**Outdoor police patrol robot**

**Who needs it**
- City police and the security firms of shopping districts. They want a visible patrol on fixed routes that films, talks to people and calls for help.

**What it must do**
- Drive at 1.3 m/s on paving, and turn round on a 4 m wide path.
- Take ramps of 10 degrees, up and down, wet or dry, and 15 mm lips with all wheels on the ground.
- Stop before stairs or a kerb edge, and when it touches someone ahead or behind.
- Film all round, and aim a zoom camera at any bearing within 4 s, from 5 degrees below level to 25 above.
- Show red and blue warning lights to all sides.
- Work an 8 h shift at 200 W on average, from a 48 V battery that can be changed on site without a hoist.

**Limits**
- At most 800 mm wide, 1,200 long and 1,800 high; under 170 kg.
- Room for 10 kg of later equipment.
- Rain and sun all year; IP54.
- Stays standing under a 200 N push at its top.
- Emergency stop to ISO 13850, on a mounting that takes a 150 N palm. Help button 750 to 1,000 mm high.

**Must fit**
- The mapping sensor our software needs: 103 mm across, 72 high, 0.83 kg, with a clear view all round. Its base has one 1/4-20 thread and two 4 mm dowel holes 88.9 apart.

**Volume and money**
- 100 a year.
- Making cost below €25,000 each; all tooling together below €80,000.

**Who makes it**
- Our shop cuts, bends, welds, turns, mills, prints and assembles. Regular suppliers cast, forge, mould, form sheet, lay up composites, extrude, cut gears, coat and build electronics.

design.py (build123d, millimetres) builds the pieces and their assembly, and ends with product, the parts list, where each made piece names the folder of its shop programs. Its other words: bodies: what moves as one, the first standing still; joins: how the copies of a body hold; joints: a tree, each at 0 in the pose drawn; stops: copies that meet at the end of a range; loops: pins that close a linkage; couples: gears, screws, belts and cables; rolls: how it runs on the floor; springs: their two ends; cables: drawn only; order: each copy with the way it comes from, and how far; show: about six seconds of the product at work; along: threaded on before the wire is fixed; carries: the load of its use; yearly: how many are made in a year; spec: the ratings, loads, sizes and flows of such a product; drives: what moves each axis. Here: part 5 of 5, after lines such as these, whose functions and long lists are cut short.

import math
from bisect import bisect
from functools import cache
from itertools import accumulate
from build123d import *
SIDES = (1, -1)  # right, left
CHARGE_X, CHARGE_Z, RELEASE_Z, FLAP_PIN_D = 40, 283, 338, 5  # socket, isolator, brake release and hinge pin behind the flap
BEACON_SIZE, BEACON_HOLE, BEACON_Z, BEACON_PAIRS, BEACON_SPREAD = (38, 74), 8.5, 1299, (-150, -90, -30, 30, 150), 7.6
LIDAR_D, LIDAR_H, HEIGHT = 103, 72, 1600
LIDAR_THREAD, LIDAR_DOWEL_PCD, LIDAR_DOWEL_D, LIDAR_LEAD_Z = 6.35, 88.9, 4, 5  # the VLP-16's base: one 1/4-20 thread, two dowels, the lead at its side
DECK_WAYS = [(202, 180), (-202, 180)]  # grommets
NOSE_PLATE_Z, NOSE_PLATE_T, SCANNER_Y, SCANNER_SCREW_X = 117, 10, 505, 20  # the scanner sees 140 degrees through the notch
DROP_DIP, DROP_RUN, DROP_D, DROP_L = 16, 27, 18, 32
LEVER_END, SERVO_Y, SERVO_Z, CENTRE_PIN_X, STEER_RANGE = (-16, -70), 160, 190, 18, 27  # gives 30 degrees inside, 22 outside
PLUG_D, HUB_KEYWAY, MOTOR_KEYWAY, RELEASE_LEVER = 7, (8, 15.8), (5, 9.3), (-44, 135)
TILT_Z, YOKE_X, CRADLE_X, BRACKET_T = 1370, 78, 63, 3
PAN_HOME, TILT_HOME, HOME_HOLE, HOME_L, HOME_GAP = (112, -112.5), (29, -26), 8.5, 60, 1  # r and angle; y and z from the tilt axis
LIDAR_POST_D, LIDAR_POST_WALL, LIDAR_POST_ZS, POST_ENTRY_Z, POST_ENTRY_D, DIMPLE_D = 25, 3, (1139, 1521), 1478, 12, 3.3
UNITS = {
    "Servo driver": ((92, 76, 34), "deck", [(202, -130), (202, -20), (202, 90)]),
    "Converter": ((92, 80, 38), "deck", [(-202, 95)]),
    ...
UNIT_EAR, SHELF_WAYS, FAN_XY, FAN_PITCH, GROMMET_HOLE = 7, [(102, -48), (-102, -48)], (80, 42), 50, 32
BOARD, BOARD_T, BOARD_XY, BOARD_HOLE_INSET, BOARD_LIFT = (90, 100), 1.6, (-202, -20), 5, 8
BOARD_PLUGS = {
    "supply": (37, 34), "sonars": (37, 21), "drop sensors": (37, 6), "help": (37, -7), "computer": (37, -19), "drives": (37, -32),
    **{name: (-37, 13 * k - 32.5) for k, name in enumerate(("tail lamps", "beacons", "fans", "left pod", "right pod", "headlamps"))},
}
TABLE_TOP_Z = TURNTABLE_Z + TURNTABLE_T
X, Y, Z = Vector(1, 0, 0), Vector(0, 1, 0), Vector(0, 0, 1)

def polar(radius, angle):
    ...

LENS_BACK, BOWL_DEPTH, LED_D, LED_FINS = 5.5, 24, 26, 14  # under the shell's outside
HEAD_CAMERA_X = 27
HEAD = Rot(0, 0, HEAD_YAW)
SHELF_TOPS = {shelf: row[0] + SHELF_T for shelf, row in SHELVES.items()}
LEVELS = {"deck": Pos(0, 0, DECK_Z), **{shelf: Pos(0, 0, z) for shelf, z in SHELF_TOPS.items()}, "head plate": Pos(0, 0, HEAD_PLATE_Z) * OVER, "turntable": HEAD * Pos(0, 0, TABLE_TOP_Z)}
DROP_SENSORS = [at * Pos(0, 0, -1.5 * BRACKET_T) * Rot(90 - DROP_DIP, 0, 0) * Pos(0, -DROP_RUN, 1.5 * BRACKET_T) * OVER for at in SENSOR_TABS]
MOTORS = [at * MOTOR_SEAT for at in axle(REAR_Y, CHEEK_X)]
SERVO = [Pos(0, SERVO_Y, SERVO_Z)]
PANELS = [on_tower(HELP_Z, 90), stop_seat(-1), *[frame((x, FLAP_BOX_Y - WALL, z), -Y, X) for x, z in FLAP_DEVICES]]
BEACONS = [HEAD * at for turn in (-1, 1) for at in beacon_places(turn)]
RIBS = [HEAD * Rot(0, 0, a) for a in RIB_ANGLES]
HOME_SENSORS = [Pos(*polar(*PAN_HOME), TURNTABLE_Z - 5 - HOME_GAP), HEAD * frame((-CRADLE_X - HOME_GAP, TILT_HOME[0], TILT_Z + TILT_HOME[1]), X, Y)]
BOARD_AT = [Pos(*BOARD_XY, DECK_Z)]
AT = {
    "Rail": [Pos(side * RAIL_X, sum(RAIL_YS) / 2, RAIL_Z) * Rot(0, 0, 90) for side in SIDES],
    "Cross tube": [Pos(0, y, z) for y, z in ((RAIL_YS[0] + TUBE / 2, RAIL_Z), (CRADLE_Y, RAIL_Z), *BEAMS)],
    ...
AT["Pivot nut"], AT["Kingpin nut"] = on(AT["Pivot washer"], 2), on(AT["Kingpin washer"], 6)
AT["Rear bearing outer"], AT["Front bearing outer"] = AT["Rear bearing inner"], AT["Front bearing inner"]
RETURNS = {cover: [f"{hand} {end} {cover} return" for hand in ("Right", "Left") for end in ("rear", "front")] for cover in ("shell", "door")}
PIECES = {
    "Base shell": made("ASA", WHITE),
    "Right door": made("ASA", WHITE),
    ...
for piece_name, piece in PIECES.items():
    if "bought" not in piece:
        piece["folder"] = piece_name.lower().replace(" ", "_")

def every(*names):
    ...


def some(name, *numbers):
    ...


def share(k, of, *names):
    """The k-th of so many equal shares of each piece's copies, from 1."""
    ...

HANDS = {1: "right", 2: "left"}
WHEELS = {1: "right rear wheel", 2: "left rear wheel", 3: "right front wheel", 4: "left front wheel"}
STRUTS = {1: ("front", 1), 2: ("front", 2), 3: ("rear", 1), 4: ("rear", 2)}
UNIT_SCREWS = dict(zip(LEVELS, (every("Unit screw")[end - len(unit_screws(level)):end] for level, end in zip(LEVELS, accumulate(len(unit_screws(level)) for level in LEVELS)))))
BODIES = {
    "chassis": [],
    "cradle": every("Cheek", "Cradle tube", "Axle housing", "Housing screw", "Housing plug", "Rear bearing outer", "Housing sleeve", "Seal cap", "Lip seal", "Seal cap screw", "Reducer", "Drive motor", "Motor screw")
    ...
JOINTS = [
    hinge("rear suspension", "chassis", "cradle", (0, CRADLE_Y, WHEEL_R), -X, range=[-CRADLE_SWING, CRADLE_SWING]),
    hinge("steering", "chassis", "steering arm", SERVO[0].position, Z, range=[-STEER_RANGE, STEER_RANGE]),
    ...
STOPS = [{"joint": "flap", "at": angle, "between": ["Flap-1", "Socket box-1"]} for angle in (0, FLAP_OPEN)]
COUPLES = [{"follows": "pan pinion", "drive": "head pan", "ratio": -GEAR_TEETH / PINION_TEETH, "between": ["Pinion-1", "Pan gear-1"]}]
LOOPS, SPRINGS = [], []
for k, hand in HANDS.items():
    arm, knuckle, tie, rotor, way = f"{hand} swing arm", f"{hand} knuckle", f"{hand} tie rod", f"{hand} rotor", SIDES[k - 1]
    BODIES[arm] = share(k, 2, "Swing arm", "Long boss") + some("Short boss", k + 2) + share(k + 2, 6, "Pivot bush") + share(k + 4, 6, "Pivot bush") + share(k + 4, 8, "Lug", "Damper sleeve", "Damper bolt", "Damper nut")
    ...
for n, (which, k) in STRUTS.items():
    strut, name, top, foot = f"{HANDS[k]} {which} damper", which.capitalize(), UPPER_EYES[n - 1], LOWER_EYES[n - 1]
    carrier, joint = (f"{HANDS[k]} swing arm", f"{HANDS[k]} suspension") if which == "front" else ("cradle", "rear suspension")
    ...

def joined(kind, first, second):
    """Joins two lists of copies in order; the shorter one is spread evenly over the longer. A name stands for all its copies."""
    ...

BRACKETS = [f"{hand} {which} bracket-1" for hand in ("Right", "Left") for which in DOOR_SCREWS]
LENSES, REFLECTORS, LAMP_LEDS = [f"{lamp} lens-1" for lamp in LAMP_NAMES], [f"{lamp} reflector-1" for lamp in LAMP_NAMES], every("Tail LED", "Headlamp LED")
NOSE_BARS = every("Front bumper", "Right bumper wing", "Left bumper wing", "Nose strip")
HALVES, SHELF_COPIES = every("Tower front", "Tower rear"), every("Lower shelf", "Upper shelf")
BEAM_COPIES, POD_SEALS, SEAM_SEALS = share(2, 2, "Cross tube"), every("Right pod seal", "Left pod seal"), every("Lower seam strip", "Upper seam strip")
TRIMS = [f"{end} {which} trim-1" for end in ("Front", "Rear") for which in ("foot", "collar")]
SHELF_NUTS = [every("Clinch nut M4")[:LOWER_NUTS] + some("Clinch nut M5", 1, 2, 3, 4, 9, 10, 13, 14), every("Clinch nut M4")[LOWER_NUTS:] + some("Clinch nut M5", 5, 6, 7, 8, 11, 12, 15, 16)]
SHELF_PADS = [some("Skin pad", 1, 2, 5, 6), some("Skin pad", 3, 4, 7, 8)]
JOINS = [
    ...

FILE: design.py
    *joined("glue", "Bezel", HALVES + every("Pod")), *joined("glue", "Lens glass", "Bezel"), *joined("glue", "Speaker baffle", "Pod"),
    *joined("glue", "Speaker", "Speaker baffle"), *joined("glue", "Neck seal", "Neck ring"), *joined("glue", "Cover gasket", "Deck"),
    *joined("glue", "Pod lens", "Pod"), *joined("glue", "Pod LED", "Pod"),
    *joined("glue", "Sonar", HALVES), *joined("glue", "Flap pin", "Socket box"), *joined("glue", "Safety edge", BEAM_COPIES), *joined("glue", "Wing edge", "Nose plate"),
    *joined("glue", every(*RETURNS["shell"]), "Base shell"), *joined("glue", every(*RETURNS["door"]), every("Right door", "Left door")),
    *joined("glue", POD_SEALS, "Pod"), *joined("glue", "Neck wiper", "Neck ring"), *joined("glue", "Hood gasket", "Head dish"),
    *joined("glue", every("Head rib", "Visor", "Reflective band", "Dome"), "Lamp ring"), *joined("glue", every("Head rib", "Visor", "Crown"), "Dome"),
]


# ---------------------------------------------------------------- order of assembly

def put(copies, way=Z, travel=60, **more):
    copies = ([copies] if copies[0] == "@" or copies not in PIECES else every(copies)) if isinstance(copies, str) else copies
    return [{"put": copies, **(more or {"from": list(way), "travel": travel})}]


def axis_of(copy):
    name, _, number = copy.rpartition("-")
    return Plane(AT[name][int(number) - 1]).z_dir


def fit(copies, travel=30):
    """Each copy goes in along its own axis; with a negative travel, from behind."""
    ways = {}
    for copy in put(copies)[0]["put"]:
        ways.setdefault(tuple(round(v * math.copysign(1, travel), 5) for v in axis_of(copy)), []).append(copy)
    return [step for way, alike in ways.items() for step in put(alike, way, abs(travel))]


def group(name, *steps):
    return [{"group": name, "steps": [step for several in steps for step in several]}]


def laid(copies):
    """Strips and seals are laid on from the roll."""
    return [step for copy in put(copies)[0]["put"] for step in put(copy, in_place="wound")]


def frame_steps():
    return (put(share(1, 2, "Cross tube")) + put("Rail-1", X) + put("Rail-2", -X) + put(some("Lug", 1, 2), X) + put(some("Lug", 3, 4), -X) + put(share(2, 4, "Lug"), Y)
            + put(every("Hanger", "Upright", "Bulkhead"), -Z) + put("Gusset", -Z) + put("Servo plate", -Y, 90) + put("Sill tube", -Z) + put("Battery tray", Z, 40) + put("Ballast", -Z)
            + put("Nose stay", Y) + put("Nose plate", -Z) + put("Tail stay", -Z) + put(BEAM_COPIES[0], Y) + put(BEAM_COPIES[1], -Y) + put(share(1, 2, "Sensor tab"), -Z, 30) + put(share(2, 2, "Sensor tab"))
            + fit("Rivet nut M8") + fit("Rivet nut M6")
            + fit(share(1, 2, "Drop sensor"), -15) + [step for copy, at in zip(share(2, 2, "Drop sensor"), DROP_SENSORS[2:]) for step in put(copy, path=[list(Plane(at).z_dir * -15), list(Plane(at).y_dir * 80)])] + fit("Drop sensor nut", 8))


def rear_axle(k):
    out, one = X * SIDES[k - 1], lambda *names: share(k, 2, *names)
    bearing = lambda n: share(n, 4, "Rear bearing inner", "Rear bearing outer")
    return (group(f"shaft {k}", put(one("Stub shaft")), put(bearing(2 * k - 1), out, 150), put(f"Shaft sleeve-{2 * k - 1}", out, 130), put(one("Housing sleeve"), out, 130),
                  put(bearing(2 * k), out, 110), put(one("Coupling key")), put(one("Coupling", "Coupling slider"), -out))
            + group(f"seal cap {k}", put(one("Seal cap")), put(one("Lip seal"), out))
            + group(f"axle {k}", put(one("Axle housing")), put(f"@shaft {k}", out, 130), put(f"Shaft sleeve-{2 * k}", out, 100), put(f"@seal cap {k}", out, 100), fit(one("Seal cap screw"))))


def cradle_steps():
    steps = put("Cradle tube") + put(share(4, 4, "Lug"))
    for k, side in zip(HANDS, SIDES):
        steps += put(f"Cheek-{k}", X * side) + fit(f"Short boss-{k}", 60)
    steps += fit(some("Pivot bush", 1, 2, 3, 4)) + fit(every("Right cradle sleeve", "Left cradle sleeve"), 70)
    for k, side in zip(HANDS, SIDES):
        steps += (put(share(k, 2, "Reducer", "Reducer output", "Reducer input"), path=[[-41 * side, 0, 0], [0, 0, 160]]) + put(f"@axle {k}", X * side) + fit(share(k, 2, "Housing screw"), 230)
                  + fit(share(k, 2, "Coupling screw"), 80) + fit(share(k, 2, "Housing plug"), 60) + put(f"Hub key-{k}") + put(f"Rear hub-{k}", X * side, 70) + fit(f"Hub washer-{k}") + fit(f"Hub nut-{k}")
                  + put(share(k, 2, "Drive motor", "Drive rotor")) + fit(share(k, 2, "Motor screw")))
    return rear_axle(1) + rear_axle(2) + group("cradle", steps) + put("@cradle", -Z, 320) + fit("Cradle pivot", 100) + fit(some("Pivot washer", 1, 2)) + fit(some("Pivot nut", 1, 2))


def front_corner(k):
    out, one = X * SIDES[k - 1], lambda *names: share(k, 2, *names)
    bearing = lambda n: share(n, 4, "Front bearing inner", "Front bearing outer")
    spacers = one("Spindle spacer")
    return (group(f"hub {k}", put(one("Front hub")), put(bearing(2 * k - 1), -out), put(spacers[1], out), put(bearing(2 * k), out))
            + group(f"knuckle {k}", put(one("Knuckle")), put(one("Spindle"), -out, 120), fit(f"Knuckle set screw-{2 * k}"), put(one("Steering lever")), fit(one("Lever screw")), put(spacers[0], out, 70),
                    put(f"@hub {k}", out, 70), put(one("Spindle washer"), out), fit(f"Hub nut-{k + 2}"))
            + group(f"arm {k}", put(one("Swing arm")), put(one("Long boss"), -out), put(f"Short boss-{k + 2}", out), put(share(k + 4, 8, "Lug")),
                    fit(share(k + 2, 6, "Pivot bush") + share(k + 4, 6, "Pivot bush")), fit(one("Arm sleeve"), 120), put(f"@knuckle {k}", out), fit(one("Kingpin"), 115),
                    fit(f"Knuckle set screw-{2 * k - 1}"), fit(one("Kingpin washer")), fit(one("Kingpin nut")))
            + put(f"@arm {k}", -Z, 120) + fit(f"Arm pivot-{k}", 150) + fit(f"Pivot washer-{k + 2}") + fit(f"Pivot nut-{k + 2}"))


def steering_steps():
    steps = put(every("Steering servo", "Servo shaft"), Z, 200) + fit("Servo screw") + put("Steering arm", -Z, 55) + fit("Arm washer") + fit("Arm screw")
    for k, side in zip(HANDS, SIDES):
        ends = [group(f"rod end {n}", put(share(n, 4, "Rod end", "Rod end ball")), fit(f"Jam nut-{n}", -30)) for n in (2 * k - 1, 2 * k)]
        steps += (ends[0] + ends[1] + group(f"tie rod {k}", put(f"Tie rod-{k}"), put(f"@rod end {2 * k - 1}", -X * side), put(f"@rod end {2 * k}", X * side))
                  + put(f"Tie spacer-{k}", -Z, 90) + put(f"@tie rod {k}", -Z))
    return steps + fit("Inner tie bolt", 55) + fit("Outer tie bolt", 80) + fit("Tie bolt nut")


def damper_bolts(k):
    """Through the upper (1) or lower (2) eyes; the rear ones pass the holes in rail and cheek."""
    bolts = share(k, 2, "Damper bolt")
    return fit(bolts[:2], 50) + fit(bolts[2:], 135) + fit(share(k, 2, "Damper nut"), 18)


def strut_steps():
    steps = []
    for n, (which, k) in STRUTS.items():
        unit = share(k, 2, *[f"{which.capitalize()} {part}" for part in ("damper", "damper rod", "spring")])
        steps += group(f"strut {n}", put(unit), fit(some("Damper sleeve", n, n + 4))) + put(f"@strut {n}", -Z, 260)
    return steps + damper_bolts(1)


def unit_steps(level):
    return fit(every(*[name for name, unit in UNITS.items() if unit[1] == level]), 60) + fit(UNIT_SCREWS[level])


def deck_steps():
    return (put("Wheel liner") + fit("Liner screw") + put("Scanner", Y, 70) + fit("Scanner screw") + fit("Safety edge") + put("Wing edge", Y)
            + [step for k in range(1, 5) for step in group(f"post {k}", put(f"Mast post-{k}"), put(f"Post dowel-{k}", -Z))]
            + put("Battery", path=[[0, 0, 3], [620, 0, 0]]) + fit("Battery screw")
            + group("deck", put("Deck"), put("Deck grommet"), unit_steps("deck"), fit("Board spacer"), put("Control board"), fit("Board screw"), put("Cover gasket"),
                    put("Board cover"), fit("Cover screw"), put(every("Inner cable entry", "Outer cable entry")), *[put(f"@post {k}") for k in range(1, 5)], fit(share(1, 2, "Post screw")))
            + put("@deck", Z, 120) + fit("Deck screw"))


def shell_steps():
    steps = []
    for bracket in BRACKETS:
        steps += group(bracket, put(bracket), fit([a for a, b, _ in JOINS if b == bracket]))
    for lens, reflector, led in zip(LENSES, REFLECTORS, LAMP_LEDS):
        steps += group(lens, put(reflector), fit(led, -20), put(lens, axis_of(led)))
    steps += group("flap", put("Flap"), fit("Flap magnet-2", -10))
    steps += group("socket box", put("Socket box"), fit(every("Isolator", "Charging socket", "Brake release"), 60), fit(some("Panel nut", 3, 4, 5)), fit("Flap magnet-1"), put("@flap", -Y), fit("Flap pin", 210))
    fittings = [put("@" + bracket, path=[[-40 * SIDES[k // 3], 0, -40]]) for k, bracket in enumerate(BRACKETS)] + [put("@" + lens, Y * SIDES[k // 2], 40) for k, lens in enumerate(LENSES)]
    return (steps + group("base shell", put("Base shell"), *fittings, put("Rear bumper", Y), *[put(bar, Y) for bar in NOSE_BARS], put("@socket box", -Y, 90), laid(every(*RETURNS["shell"])))
            + put("@base shell", Z, 1100) + [step for k, side in zip(HANDS, SIDES) for step in put(share(k, 2, "Bracket screw"), path=[[0, 0, -20], [120 * side, 0, 0]])])


def shelf_steps(k, level):
    fans = put("Fan") + fit("Fan screw") if level == "upper" else []
    return (group(level + " shelf", put(SHELF_COPIES[k - 1]), fit(SHELF_NUTS[k - 1], 8), fit(SHELF_PADS[k - 1]), put(share(k, 2, "Shelf grommet")), unit_steps(level), fans)
            + put(f"@{level} shelf", Z, 520) + fit(share(k, 2, "Shelf screw")))


def neck_steps():
    """The pan bearing and the post foot are screwed to the head plate on the bench."""
    return (group("post foot", put("Post foot"), fit(every("Cable bush", "Post bush")))
            + group("head plate", put("Head plate"), put(every("Pan bearing outer", "Pan bearing inner")), put("@post foot", -Z), fit("Pan bearing screw"),
                    put(every("Pan motor", "Pan motor shaft"), -Z), fit("Pan motor screw"), put("Pinion"), fit("Pinion set screw", 10), fit("Home sensor-1", 70), fit(share(1, 2, "Home sensor nut"), 50),
                    unit_steps("head plate"), put("Neck ring"), fit("Neck screw"), laid(every("Neck seal", "Neck wiper")))
            + put("@head plate", Z, 120) + fit(share(2, 2, "Post screw")))


def head_steps():
    right, ahead = Plane(HEAD).x_dir, Plane(HEAD).y_dir
    ribs = [group(f"rib {k}", put(f"Head rib-{k}"), fit(f"Rib insert-{k}")) for k in range(1, 5)]
    return (group("motor yoke", put("Yoke-1"), put(every("Tilt motor", "Tilt motor shaft"), right), fit("Tilt motor screw"))
            + group("bush yoke", put("Yoke-2"), fit("Tilt bush"), fit("Home sensor-2", 70), fit(share(2, 2, "Home sensor nut"), 50))
            + group("tilt unit", put("Camera cradle"), fit("Trunnion", -20), fit("Trunnion screw"), fit(every("Zoom camera", "Wide camera")), fit("Head camera screw"), fit("Tilt pin"),
                    put("@motor yoke", right), put("@bush yoke", -right), fit("Trunnion set screw", 15))
            + group("turntable", put("Turntable"), fit("Drive pin"), fit("Home flag"), unit_steps("turntable"))
            + group("dish", put("Head dish"), laid("Hood gasket"))
            + [step for rib in ribs for step in rib]
            + group("hood", put("Lamp ring"), put("Dome"), *[put(f"@rib {k + 1}", -Plane(at).x_dir, 40) for k, at in enumerate(RIBS)], put("Crown"), put("Visor", ahead),
                    laid("Reflective band"), fit(every("Red beacon", "Blue beacon")), fit("Beacon nut", 15))
            + group("lidar", put("Lidar seat"), fit(every("Lidar dowel", "Diamond pin")), put(every("Lidar", "Lidar window")), fit("Lidar washer", 40), fit("Lidar screw", 50), put("Lidar post", -Z), fit("Post set screw-2"))
            + put("Pan gear") + put("@dish") + put("@turntable") + fit("Gear screw", 60) + put(every("Slip ring", "Slip ring core")) + put("@tilt unit", Z, 80) + fit("Yoke screw")
            + put("@lidar", Z, 280) + fit("Post set screw-1") + fit("Core set screw", 180) + put("@hood", Z, 380) + put("V-ring", Z, 80)
            + [step for k, at in enumerate(RIBS, 1) for step in put(f"Rib screw-{k}", path=[[0, 0, -75], list(Plane(at).x_dir * 200)])])


def tower_steps():
    steps = []
    for k in range(1, 5):
        steps += group(f"eye {k}", put(f"Bezel-{k}"), fit(f"Lens glass-{k}"), fit(f"Body camera-{k}", -30), fit(share(k, 4, "Body camera screw")))
    for k in HANDS:
        out = axis_of(f"Pod-{k}")
        steps += (group(f"pod {k}", put(f"Pod-{k}"), fit(share(k, 2, "Pod insert"), 70), fit(share(k, 2, "Pod pillar"), 70), fit(f"Pod LED-{k}"), fit(f"Pod lens-{k}"),
                        fit(f"Speaker baffle-{k}", -70), fit(f"Speaker-{k}", -60), put(f"@eye {k + 2}", -out, 70), laid(POD_SEALS[k - 1])) + put(f"@pod {k}", out) + fit(share(k, 2, "Pod screw")))
    for k, button in zip(HANDS, ("Help button", "Stop button-1")):
        extras = fit("Stop button-2", 60) + fit("Panel nut-6", 50) + laid(SEAM_SEALS) + fit("Seam block", -20) + fit("Seam insert", -20) + fit("Microphone") + fit("Light sensor") if k == 1 else []
        steps += (group(HALVES[k - 1], put(HALVES[k - 1]), put(f"@eye {k}", -axis_of(f"Bezel-{k}")), fit(button, 60), fit(f"Panel nut-{k}", 50), fit(share(k, 2, "Sonar")), extras)
                  + put("@" + HALVES[k - 1], Y * SIDES[k - 1], 320) + fit(share(k, 3, "Skin screw")))
    return steps + fit(share(3, 3, "Skin screw")) + laid(TRIMS)


def closing_steps():
    steps = []
    for k, door in zip(HANDS, ("Right door", "Left door")):
        out = X * SIDES[k - 1]
        steps += put(f"Sill-{k}", out) + group(door, put(door), laid(every(*RETURNS["door"][2 * k - 2:2 * k]))) + put("@" + door, out)
        steps += put(share(k, 4, "Rim", "Tyre"), out, 130) + put(share(k + 2, 4, "Rim", "Tyre"), out, 130)
    return steps + fit("Sill screw") + fit("Door washer") + fit("Door screw") + fit("Wheel screw") + fit("Hubcap", 40)


ORDER = (frame_steps() + strut_steps() + cradle_steps() + front_corner(1) + front_corner(2) + damper_bolts(2) + steering_steps() + deck_steps() + shell_steps()
         + shelf_steps(1, "lower") + shelf_steps(2, "upper") + neck_steps() + head_steps() + tower_steps() + closing_steps())


# ---------------------------------------------------------------- harness

POWER, SIGNAL, NETWORK = "#d9661f rubber", "black rubber", "#2f5fa8 rubber"


def lead(d, finish, *way, bend=4):
    """A cable round these corners, bent at so many diameters. A name gives the body from there on; between two bodies it hangs in a free loop."""
    body, corners = "chassis", []
    for item in way:
        if isinstance(item, str):
            body = item
        else:
            corners += [(body, Vector(p)) for p in (item if isinstance(item, list) else [item])]
    legs = [b[1] - a[1] for a, b in zip(corners, corners[1:])]
    runs = [0, *(bend * d * math.tan(math.radians(u.get_angle(v)) / 2) + 1 for u, v in zip(legs, legs[1:])), 0]
    room = [min(1, (leg.length - 1) / (a + b + 1e-9)) for leg, a, b in zip(legs, runs, runs[1:])]
    points = [(*corners[0], legs[0])]
    for k, (body, corner) in enumerate(corners[1:-1], 1):
        for side, leg in ((-1, legs[k - 1]), (1, legs[k])):
            if corners[k + side][0] == body:
                points.append((body, corner + leg.normalized() * side * runs[k] * min(room[k - 1], room[k]), leg))
    points.append((*corners[-1], legs[-1]))
    return {"d": d, "finish": finish, "through": [[body, list(p), list(leg.normalized())] for body, p, leg in points]}


def out_of(name, side, along, run=24, k=0):
    """A unit's socket, and the corner in front of it."""
    size, level, spots = UNITS[name]
    return [(LEVELS[level] * Pos(spots[k][0] + side * (size[0] / 2 + out), spots[k][1] + along, 12)).position for out in (0, run)]


def into(*socket, **more):
    return out_of(*socket, **more)[::-1]


def behind(at, depth, run=20, aside=0):
    """The terminal at the back of a fitting, and the corner behind it."""
    return [(at * Pos(aside, 0, -z)).position for z in (depth, depth + run)]


def off_board(plug, z):
    p = (BOARD_AT[0] * Pos(*BOARD_PLUGS[plug], BOARD_LIFT + BOARD_T)).position
    return [p, Vector(p.X, p.Y, z)]


def riser(side, slot, *heights):
    """A place in the shelves' grommets: 0 in the middle, 1 to 6 round it."""
    x, y = polar(8 * (slot > 0), 60 * slot)
    return [(side * (SHELF_WAYS[0][0] + x), SHELF_WAYS[0][1] + y, z) for z in heights]


def chain(d, places, depth, run=20, body="chassis"):
    """Links from each fitting to the next."""
    return [lead(d, SIGNAL, body, behind(a, depth, run), behind(b, depth, run)[::-1]) for a, b in zip(places, places[1:])]


def spare(x, y, top, drop=170):
    """A hanging loop: a half of the tower comes off by 300, and is then unplugged."""
    return [(x, y, top), (x, y, top - drop), (x + math.copysign(40, x), y, top - drop), (x + math.copysign(40, x), y, top)]


def over_frame(lamps, run, y, z):
    """The link between two lamps of the base shell; it stays above the frame, so that the shell lifts off."""
    return lead(4, SIGNAL, behind(lamps[0], LED_FINS, run), [(x, y, level) for x, level in ((175, 235), (175, z), (-175, z), (-175, 235))], behind(lamps[1], LED_FINS, run)[::-1])


def bowden(motor, side):
    """From the brake release up in a free loop, which follows the cradle, and down onto a brake's lever."""
    start, turn = behind(PANELS[4], 18, 44, 4 * side)
    lever = (motor * Pos(0, *RELEASE_LEVER)).position + Z * 5
    return lead(5, SIGNAL, start, turn, (turn.X, turn.Y, BOWDEN_Z), "cradle", (lever.X, lever.Y, BOWDEN_Z), lever, bend=8)


def off_sensor(k, run=20):
    """The socket on top of a drop sensor, and the corner over it."""
    return [(DROP_SENSORS[k] * Pos(0, -out, 14 - DROP_L)).position for out in (11, 11 + run)]


def to_slip_ring(angle, z):
    return [(*polar(22.7, angle), level) for level in (z, TABLE_TOP_Z + 8)]


def in_head(*points):
    return [(HEAD * Pos(p)).position for p in points]


MOTOR_PLUGS = [behind(at, -158, -100)[::-1] for at in MOTORS]
BEACON_RING = sorted(BEACONS, key=lambda at: (math.degrees(math.atan2(at.position.Y, at.position.X)) - 90) % 360)
SLIP_RING_Z = TABLE_TOP_Z + 48
BOWDEN_Z = 450  # top of the brake cables' loops

# The 50 A leads are single cores; each other lead is one multi-core cable with its return. The keyed plugs at their ends and the ties every 150 aren't drawn
# The control board is plugged on the bench, before its cover goes on: the plugs pass the cover's slots.
# The leads of the tower's halves and of the base shell part at the two harness sockets, the safety relay, the recorder, the amplifier and the battery.
# Rails
#   48 V, 50 A, in 10 mm2 (70 A) behind the pack's 63 A fuse: battery > main fuse > two contactors in series > branch fuses. The converter's fuse is fed ahead of the contactors.
#     Wheel drivers: 10 A each, 20 A at the motor's peak, on 20 A fuses in 2.5 mm2. Steering driver and converter: 7 A each at most, on 10 A fuses in 1.5 mm2.
#     The precharge relay bridges the second contactor through 47 ohm (1.2 A) for a second before that closes.
#     The isolator behind the flap carries no load: it opens the disconnect inside the battery.
#   48 V, 10 A, in 2.5 mm2: charging socket > the pack's own fused charge port, ahead of its disconnect, so that it charges with the key off.
#   24 V, 5 A, from the converter: safety relay, and through its contacts the coils, the pan driver and, by the slip ring, the tilt driver.
#   12 V, 15 A, from the converter, a fused lead each: control board (2.3 A for lamps and fans), computer, recorder, network switch, scanner and fuse block.
#     From the fuse block: router, amplifier, navigation unit and the lidar's interface box. The recorder feeds the body cameras.
#   PoE, from the switch: the two head cameras, each on its own Ethernet channel of the slip ring.
# Drives and sensors
#   Drive motors: servo drivers 1 and 2; steering servo: driver 3. One hybrid cable each carries phases (30 A peak), encoder and, to the drive motors, the brake.
#   Pan and tilt motors, their encoders and home sensors: pan and tilt driver, on the computer's CAN. Both find home after each start.
#   Stop buttons, safety edges and the charging socket's pilot: safety relay, which cuts all five drives; the spring brakes then close. It watches both contactors'
#     mirror contacts, reports on CAN, and closes again only when the isolator's key is turned on to reset.
#   Brake release: two Bowden cables lift both brakes without power, to push the robot.
#   Sonars and drop sensors: RS-485 on the control board. Help button: its input, and 12 V for its lamp. Lamps, beacons (through the slip ring) and fans: its six switches.
#   Microphone and speakers: amplifier. Light sensor: the front camera's night switch.
CABLES = [
    # 48 V
    *[lead(7, POWER, (259, 43, 235 + 2 * s), (259, 135, 235 + 2 * s), (DECK_WAYS[0][0], DECK_WAYS[0][1] - s, 292), (DECK_WAYS[0][0], DECK_WAYS[0][1] - s, 430 - s), (78, 29 - s, 430 - s),
           into("Fuse box", 1, 19 - s, 43)) for s in (-4.5, 4.5)],
    lead(4, SIGNAL, behind(PANELS[2], 18, 22), (10, -350, CHARGE_Z), (10, -88, CHARGE_Z), (259, -88, CHARGE_Z), (259, -30, 245), (259, 7, 245)),
    lead(8, POWER, behind(PANELS[3], 18, 16), (-10, -345, 270), (-10, -76, 270), (259, -76, 270), (259, -35, 225), (259, 7, 225)),
    lead(7, POWER, out_of("Fuse box", 1, -23, 31), into("Contactor", 1, 2, 38)),
    lead(7, POWER, out_of("Contactor", -1, -8, 30), into("Contactor", -1, 10, 30, k=1)),
    lead(7, POWER, out_of("Contactor", -1, -1, 48, k=1), into("Fuse box", -1, -22, 41)),
    lead(5, POWER, out_of("Contactor", 1, 8, 20, k=1), (48, -141, 400), (48, 87, 400), into("Precharge relay", 1, 0, 20)),
    lead(8, POWER, out_of("Fuse box", 1, -13, 42), into("Servo driver", -1, 8, 79)),
    lead(8, POWER, out_of("Fuse box", 1, -3), into("Servo driver", -1, 27, k=1)),
    lead(7, POWER, out_of("Fuse box", 1, 6, 93), into("Servo driver", -1, -18, 28, k=2)),
    lead(7, POWER, out_of("Fuse box", -1, 2, 93), into("Converter", 1, -26, 28)),
    # Motors and brake release
    lead(8, POWER, out_of("Servo driver", -1, -20, 34), (122, -150, 478), "cradle", MOTOR_PLUGS[0]),
    lead(8, POWER, out_of("Servo driver", -1, -22, 36, k=1), (110, -46, 416), (-62, -150, 416), (-62, -150, 510), "cradle", MOTOR_PLUGS[1]),
    lead(6, POWER, out_of("Servo driver", -1, 24, 26, k=2), (130, 125, 405), behind(SERVO[0], -172, -43)[::-1]),
    *[bowden(at, side) for at, side in zip(MOTORS, SIDES)],
    # Stop circuit
    lead(4, SIGNAL, out_of("Converter", -1, -24, 18), (-264, 20, 385), (-264, -70, 385), into("Safety relay", -1, 16, 18)),
    lead(5, SIGNAL, out_of("Safety relay", 1, -19, 40), into("Contactor", -1, -12, 60, k=1)),
    lead(4, SIGNAL, out_of("Contactor", 1, -10, 28, k=1), into("Contactor", 1, -10, 28)),
    lead(4, SIGNAL, out_of("Safety relay", 1, -10, 36), (-120, -145, 385), (-120, -196, 385), (138, -196, 385), (138, -139, 385), into("Servo driver", -1, -9, 18)),
    lead(5, SIGNAL, out_of("Safety relay", -1, -16, 18), (-266, -178, 385), (-240, -202, 385), into("Harness socket", -1, 10, 20, k=1)),
    lead(5, SIGNAL, behind(PANELS[1], 45, 26), (-70, -135, 1085), (-70, -170, 760), spare(-70, -170, 690)[1:], (-145, -150, 690), (-145, -150, 450), (-145, -204, 400), into("Harness socket", 1, 10, 23, k=1)),
    lead(5, SIGNAL, behind(AT["Stop button"][1], 45, 24), spare(0, 200, 650)[1:], (40, 150, 650), (-134, 150, 650), (-134, -118, 650), into("Safety relay", 1, 17, 22)),
    lead(3, SIGNAL, (-CHARGE_X + 10, -399, CHARGE_Z), (CHARGE_X - 10, -399, CHARGE_Z)),
    lead(4, SIGNAL, (-CHARGE_X, -399, CHARGE_Z + 10), (-CHARGE_X, -399, 362), (-120, -330, 362), (-120, -250, 348), into("Harness socket", 1, -4, 48, k=1)),
    lead(3, SIGNAL, (-112, -463.5, 148), (-112, -463.5, 175), (-112, -403, 280), (-112, -403, 348), (-108, -300, 348), (-130, -270, 372), (-132, -170, 372), into("Safety relay", 1, -2, 24)),
    lead(3, SIGNAL, out_of("Safety relay", -1, 4, 26), (-272, -70, 394), (-272, 30, 394), (-208, 175, 400), (-208, 175, 280), (-70, 244, 262), (-66, 400, 262), (-66, 470, 262), (-66, 519, 262), (-66, 519, 246)),
    *[lead(3, SIGNAL, (side * 118, 519, 228), (side * 118, 519, 205), (side * 140, 519, 150), (side * 166, 531, 142), (side * 166, 533, 127)) for side in SIDES],
    # Control board
    lead(5, POWER, off_board("supply", 400), (-134, 82, 400), into("Converter", 1, -13, 22)),
    lead(4, SIGNAL, off_board("drives", 388), (-60, -60, 388), (-40, -116, 388), (138, -116, 388), (138, -131, 370), into("Servo driver", -1, -1, 18)),
    *[lead(4, SIGNAL, out_of("Servo driver", 1, 25, 18, k=k), into("Servo driver", 1, -25, 18, k=k + 1)) for k in (0, 1)],
    lead(4, SIGNAL, off_board("computer", 450), riser(1, 3, 600, SHELF_TOPS["lower"] + 12), out_of("Computer", 1, -48)[:1]),
    lead(4, SIGNAL, off_board("tail lamps", 405), (-232, -211, 405), into("Harness socket", -1, 3, 20, k=1)),
    lead(4, SIGNAL, out_of("Harness socket", -1, -10, 18, k=1), (-226, -300, 348), (-190, -380, 330), behind(AT["Tail LED"][1], LED_FINS, 24)[::-1]),
    lead(4, SIGNAL, off_board("headlamps", 408), (-225, 140, 408), (-152, 175, 408), into("Harness socket", -1, -10, 20)),
    lead(4, SIGNAL, out_of("Harness socket", 1, 10, 18), (-70, 300, 348), (-90, 400, 325), (-116, 466, 275), behind(AT["Headlamp LED"][1], LED_FINS, 13)[::-1]),
    over_frame(AT["Tail LED"], 20, -385, 378), over_frame(AT["Headlamp LED"], 13, 468, 292),
    lead(4, SIGNAL, off_board("sonars", 416), (-162, 182, 416), into("Harness socket", -1, -3, 30)),
    lead(4, SIGNAL, off_board("help", 424), (-172, 189, 424), into("Harness socket", -1, 4, 40)),
    lead(4, SIGNAL, out_of("Harness socket", 1, -10, 18), (-70, 175, 690), (-110, 175, 690), spare(-110, 175, 690)[1:], (-200, 124, 690), behind(AT["Sonar"][2], 18, 30)[::-1]),
    lead(4, SIGNAL, out_of("Harness socket", 1, -3, 28), (-60, 182, 860), spare(-20, 182, 860)[:2], spare(20, 182, 860)[1:2], (20, 182, 830), behind(PANELS[0], 40, 30)[::-1]),
    lead(4, SIGNAL, out_of("Harness socket", 1, 4, 30), (-58, 300, 348), (-50, 400, 325), off_sensor(1, 40)[::-1]),
    lead(4, SIGNAL, off_board("drop sensors", 432), (-222, -218, 432), into("Harness socket", -1, -4, 30, k=1)),
    lead(4, SIGNAL, out_of("Harness socket", 1, -10, 24, k=1), (-144, -330, 348), (-104, -388, 348), (-104, -403, 325), (-104, -403, 240), off_sensor(3, 40)[::-1]),
    *[lead(4, SIGNAL, off_sensor(k, 28), off_sensor(k + 1, 28)[::-1]) for k in (0, 2)],
    lead(4, SIGNAL, out_of("Harness socket", 1, 3, 36, k=1), (-120, -200, 420), (-100, -190, 670), (-140, -170, 670), (-140, -170, 520), (-175, -150, 520), (-175, -150, 670), (-200, -115, 670),
         behind(AT["Sonar"][5], 18, 30)[::-1]),
    *chain(4, AT["Sonar"][:3], 18), *chain(4, AT["Sonar"][3:], 18),
    *[lead(3, SIGNAL, off_board(f"{hand} pod", 400), (-190, 0, 440 + 8 * k), riser(SIDES[k - 1], 1, 600, 775), (SIDES[k - 1] * 235, 0, 775), behind(AT["Pod LED"][k - 1], 0)[::-1]) for k, hand in HANDS.items()],
    lead(3, SIGNAL, off_board("fans", 400), (-190, -28, 445), riser(-1, 2, 600, 980), (-80, -10, 975), (-80, 12, 975)),
    lead(3, SIGNAL, (-70, 72, 975), (-70, 86, 975), (70, 86, 975), (70, 72, 975)),
    lead(3, SIGNAL, off_board("beacons", 400), (-190, -40, 445), riser(-1, 4, 600, 1040), to_slip_ring(225, 1110)),
    # Mast: 12 V
    lead(7, POWER, out_of("Converter", 1, 24, 30), (-126, 110, 420), (-126, 40, 500), riser(-1, 0, 600, SHELF_TOPS["lower"] + 12), out_of("Computer", -1, -48)[:1]),
    lead(4, POWER, out_of("Converter", 1, 12, 20), (-136, 107, 432), (-136, 30, 510), riser(-1, 6, 600, SHELF_TOPS["lower"] + 20), out_of("Network switch", 1, -32)[:1]),
    lead(4, POWER, out_of("Converter", 1, 0, 38), (-118, 70, 400), riser(1, 6, 580, SHELF_TOPS["lower"] + 20), out_of("Recorder", -1, -36)[:1]),
    lead(4, POWER, out_of("Converter", -1, 20, 18), (-262, 140, 392), (-206, 186, 392), (-206, 186, 284), (-60, 242, 250), (-50, 400, 246), (-50, 415, 150), (-12, 445, 150), (-12, SCANNER_Y - 30, 150)),
    lead(5, POWER, out_of("Converter", -1, 0, 20), (-262, 80, 400), (-190, 20, 470), riser(-1, 5, 600, 1060), (-166, -24, 1100), into("Fuse block", -1, 24, 23)),
    lead(4, POWER, out_of("Fuse block", -1, -10, 18), (-161, 10, 1050), (-116, 14, 1020), into("Navigation unit", 1, 14, 18)),
    lead(4, POWER, out_of("Fuse block", 1, 22, 22), (-50, -30, 1030), into("Router", -1, -30, 20)),
    lead(4, POWER, out_of("Fuse block", 1, -12, 20), (-77, 12, 1105), (-60, 70, 1095), (120, 70, 1095), (120, 10, 1040), into("Amplifier", -1, 10, 17)),
    lead(4, POWER, out_of("Fuse block", 1, -22, 16), (-81, 60, 1158), into("Lidar interface", -1, 10, 15)),
    # Mast: data
    lead(6, NETWORK, out_of("Computer", -1, 36), into("Network switch", 1, 36)),
    lead(6, NETWORK, out_of("Computer", 1, 36), into("Recorder", -1, 36)),
    lead(5, NETWORK, out_of("Network switch", -1, 30, 24), (-190, 125, 727), (-170, 125, 560), (-197, 180, 400), (-197, 180, 284), (-50, 236, 252), (-40, 398, 240), (-30, 412, 160), (12, 440, 150), (12, SCANNER_Y - 30, 150)),

    lead(5, NETWORK, out_of("Network switch", 1, 12, 36), riser(-1, 6, 850, SHELF_TOPS["upper"] + 12), into("Router", -1, -42)),
    lead(6, NETWORK, out_of("Network switch", 1, -12, 28), riser(-1, 0, 850, 1040), (-50, 90, 1075), (8, 125, 1100), into("Lidar interface", 1, -10, 30)),
    lead(6, SIGNAL, out_of("Lidar interface", 1, 10, 24), (2, 100, 1100), (0, 0, 1100), (0, 0, POST_ENTRY_Z + 4), (0, -76, POST_ENTRY_Z + 4),
         [(0, -r, HEIGHT - LIDAR_H + LIDAR_LEAD_Z) for r in (76, LIDAR_D / 2 + 3)]),
    lead(5, NETWORK, out_of("Network switch", 1, 0, 44), riser(-1, 1, 850, 1030), to_slip_ring(135, 1115)),
    lead(5, NETWORK, out_of("Network switch", 1, 24, 24), (-112, 24, 800), riser(1, 0, 850, 1050), to_slip_ring(315, 1110)),
    lead(4, SIGNAL, out_of("Router", -1, -20), into("Navigation unit", 1, -20)),
    lead(4, SIGNAL, out_of("Computer", 1, 20, 30), riser(1, 6, 850, SHELF_TOPS["upper"] + 12), into("Amplifier", -1, -26, 10)),
    lead(3, SIGNAL, behind(AT["Microphone"][0], -8, -30), spare(30, 165, 1070), (70, 70, 1060), (122, 22, 1040), into("Amplifier", -1, 22, 15)),
    lead(2, SIGNAL, behind(AT["Light sensor"][0], 12, 50), behind(AT["Body camera"][0], 18, 16, -8)[::-1]),
    lead(3, SIGNAL, out_of("Amplifier", 1, 0, 54), behind(AT["Speaker"][0], 26, 14)[::-1]),
    lead(3, SIGNAL, out_of("Amplifier", -1, 0, 15), (122, 0, 1006), (-205, 0, 1006), (-238, 0, 975), behind(AT["Speaker"][1], 26, 14)[::-1]),
    *[lead(4, SIGNAL, behind(at, 18, 22), *via, riser(1, slot, 1010, 850), into("Recorder", -1, along, 18))
      for at, via, slot, along in zip(AT["Body camera"], ([spare(10, 125, 1030), (50, 60, 1034)], [spare(15, -110, 1030), (55, -70, 1034)], [], [(0, -20, 1034)]), (2, 4, 1, 3), (20, -22, 6, -8))],
    # Pan
    lead(4, POWER, out_of("Safety relay", 1, 8, 50), (-106, -127, 450), riser(1, 5, 560, 1060), (160, -18, 1105), into("Pan driver", 1, 18, 20)),
    lead(4, SIGNAL, out_of("Computer", -1, -28, 22), riser(-1, 3, 850, 1020), (0, -8, 1060), (160, 0, 1085), into("Pan driver", 1, 0, 20)),
    lead(5, POWER, out_of("Pan driver", -1, 8, 30), (70, -20, 1058), behind(AT["Pan motor"][0], 86, 26)[::-1]),
    lead(3, SIGNAL, out_of("Pan driver", -1, 18, 20), (76, -55, 1125), (-40, -55, 1125), behind(HOME_SENSORS[0], HOME_L, 36)[::-1]),
    lead(4, POWER, out_of("Pan driver", -1, -16, 34), (66, 16, 1115), to_slip_ring(45, 1115)),
    # Head
    lead(4, POWER, "head", in_head((18, -31, SLIP_RING_Z), (18, -31, 1302), (60, -58, 1302), (150, -58, 1290), (178, -14, 1280)), into("Tilt driver", 1, -14, 18)),
    lead(4, POWER, "head", out_of("Tilt driver", 1, 0, 18), in_head((178, 0, 1290), (112.5, 0, 1290))),
    lead(3, SIGNAL, "head", out_of("Tilt driver", 1, 14, 15), in_head((170, 50, 1244), (110, 90, 1250), (-110, 90, 1250), (-142, 29, 1280)), behind(HOME_SENSORS[1], HOME_L, 18)[::-1]),
    *[lead(3, NETWORK, "cameras", in_head((x, 55, TILT_Z + top), (x, 55, TILT_Z + 40), (x, 0, TILT_Z + 40), (x, 0, TILT_Z - 8)),
           "head", in_head((x, -60, 1335), (x, -24, 1300), (x, -24, SLIP_RING_Z))) for x, top in ((HEAD_CAMERA_X, 24), (-HEAD_CAMERA_X, 20))],
    lead(3, SIGNAL, "head", in_head((-18, 31, SLIP_RING_Z), (-18, 31, BEACON_Z), (-70, 62, BEACON_Z)), behind(BEACON_RING[0], 12)[::-1]),
    *chain(3, BEACON_RING, 12, 15, "head"),
]

LEVEL = {"right suspension": 0, "left suspension": 0}

product = {
    "name": "Police patrol robot",
    "yearly": 100,
    "pieces": PIECES,
    "bodies": BODIES,
    "joins": JOINS,
    "joints": JOINTS,
    "stops": STOPS,
    "loops": LOOPS,
    "couples": COUPLES,
    "springs": SPRINGS,
    "rolls": {"along": [0, 1, 0], "wheels": [[wheel, f"Tyre-{k}"] for k, wheel in WHEELS.items()]},
    "drives": [
        # 1.27 N m x 30 x 0.9 at 100 rpm, which is 1.47 m/s
        *[{"joint": WHEELS[k], "by": [f"Drive motor-{k}", f"Drive rotor-{k}"], "rated": 34, "peak": 68, "speed": 600, "brake": True} for k in HANDS],
        # 0.32 N m x 50 x 0.9
        {"joint": "steering", "by": ["Steering servo-1", "Servo shaft-1"], "rated": 14, "peak": 40, "speed": 45},
        # 1 N m x 4.5 x 0.9 at 10 rpm
        {"joint": "head pan", "by": ["Pan motor-1", "Pan motor shaft-1"], "rated": 4, "peak": 8, "speed": 60},
        {"joint": "camera tilt", "by": ["Tilt motor-1", "Tilt motor shaft-1"], "rated": 1, "peak": 2, "speed": 30},
    ],
    "cables": CABLES,
    "order": ORDER,
    "show": [
        {"light": True, "seconds": 0.3},
        {"move": {"roll": 600, "head pan": 60}, "seconds": 1.6},
        {"move": {"head pan": -120, "camera tilt": 28, "steering": STEER_RANGE, **LEVEL}, "seconds": 1.8},
        {"move": {"head pan": -20, "camera tilt": -10, "steering": -STEER_RANGE, **LEVEL}, "seconds": 1.3},
        {"move": {"head pan": 0, "camera tilt": 0, "steering": 0, **LEVEL}, "seconds": 0.6},
        {"move": {"roll": 0}, "seconds": 1.2},
    ],
    "carries": [{"on": SHELF_COPIES, "newtons": 100}],  # added equipment
    "spec": {
        "size": [706, 1045, HEIGHT],
        "grams": 150000,
        "volts": 48, "watts": 200, "run_hours": 8,
        "ip": 54,  # head, neck, pods and seam are sealed; the vents lie below the shelves, over a base that is open below and whose units are each sealed
        "loads": [{"on": "Stop button-1", "newtons": 150, "way": [0, 1, 0]}, {"on": "Stop button-2", "newtons": 150, "way": [0, -1, 0]},
                  {"on": "Lidar-1", "newtons": 200, "way": [1, 0, 0]}],  # a palm on either button; a shove that all but tips it
    },
}
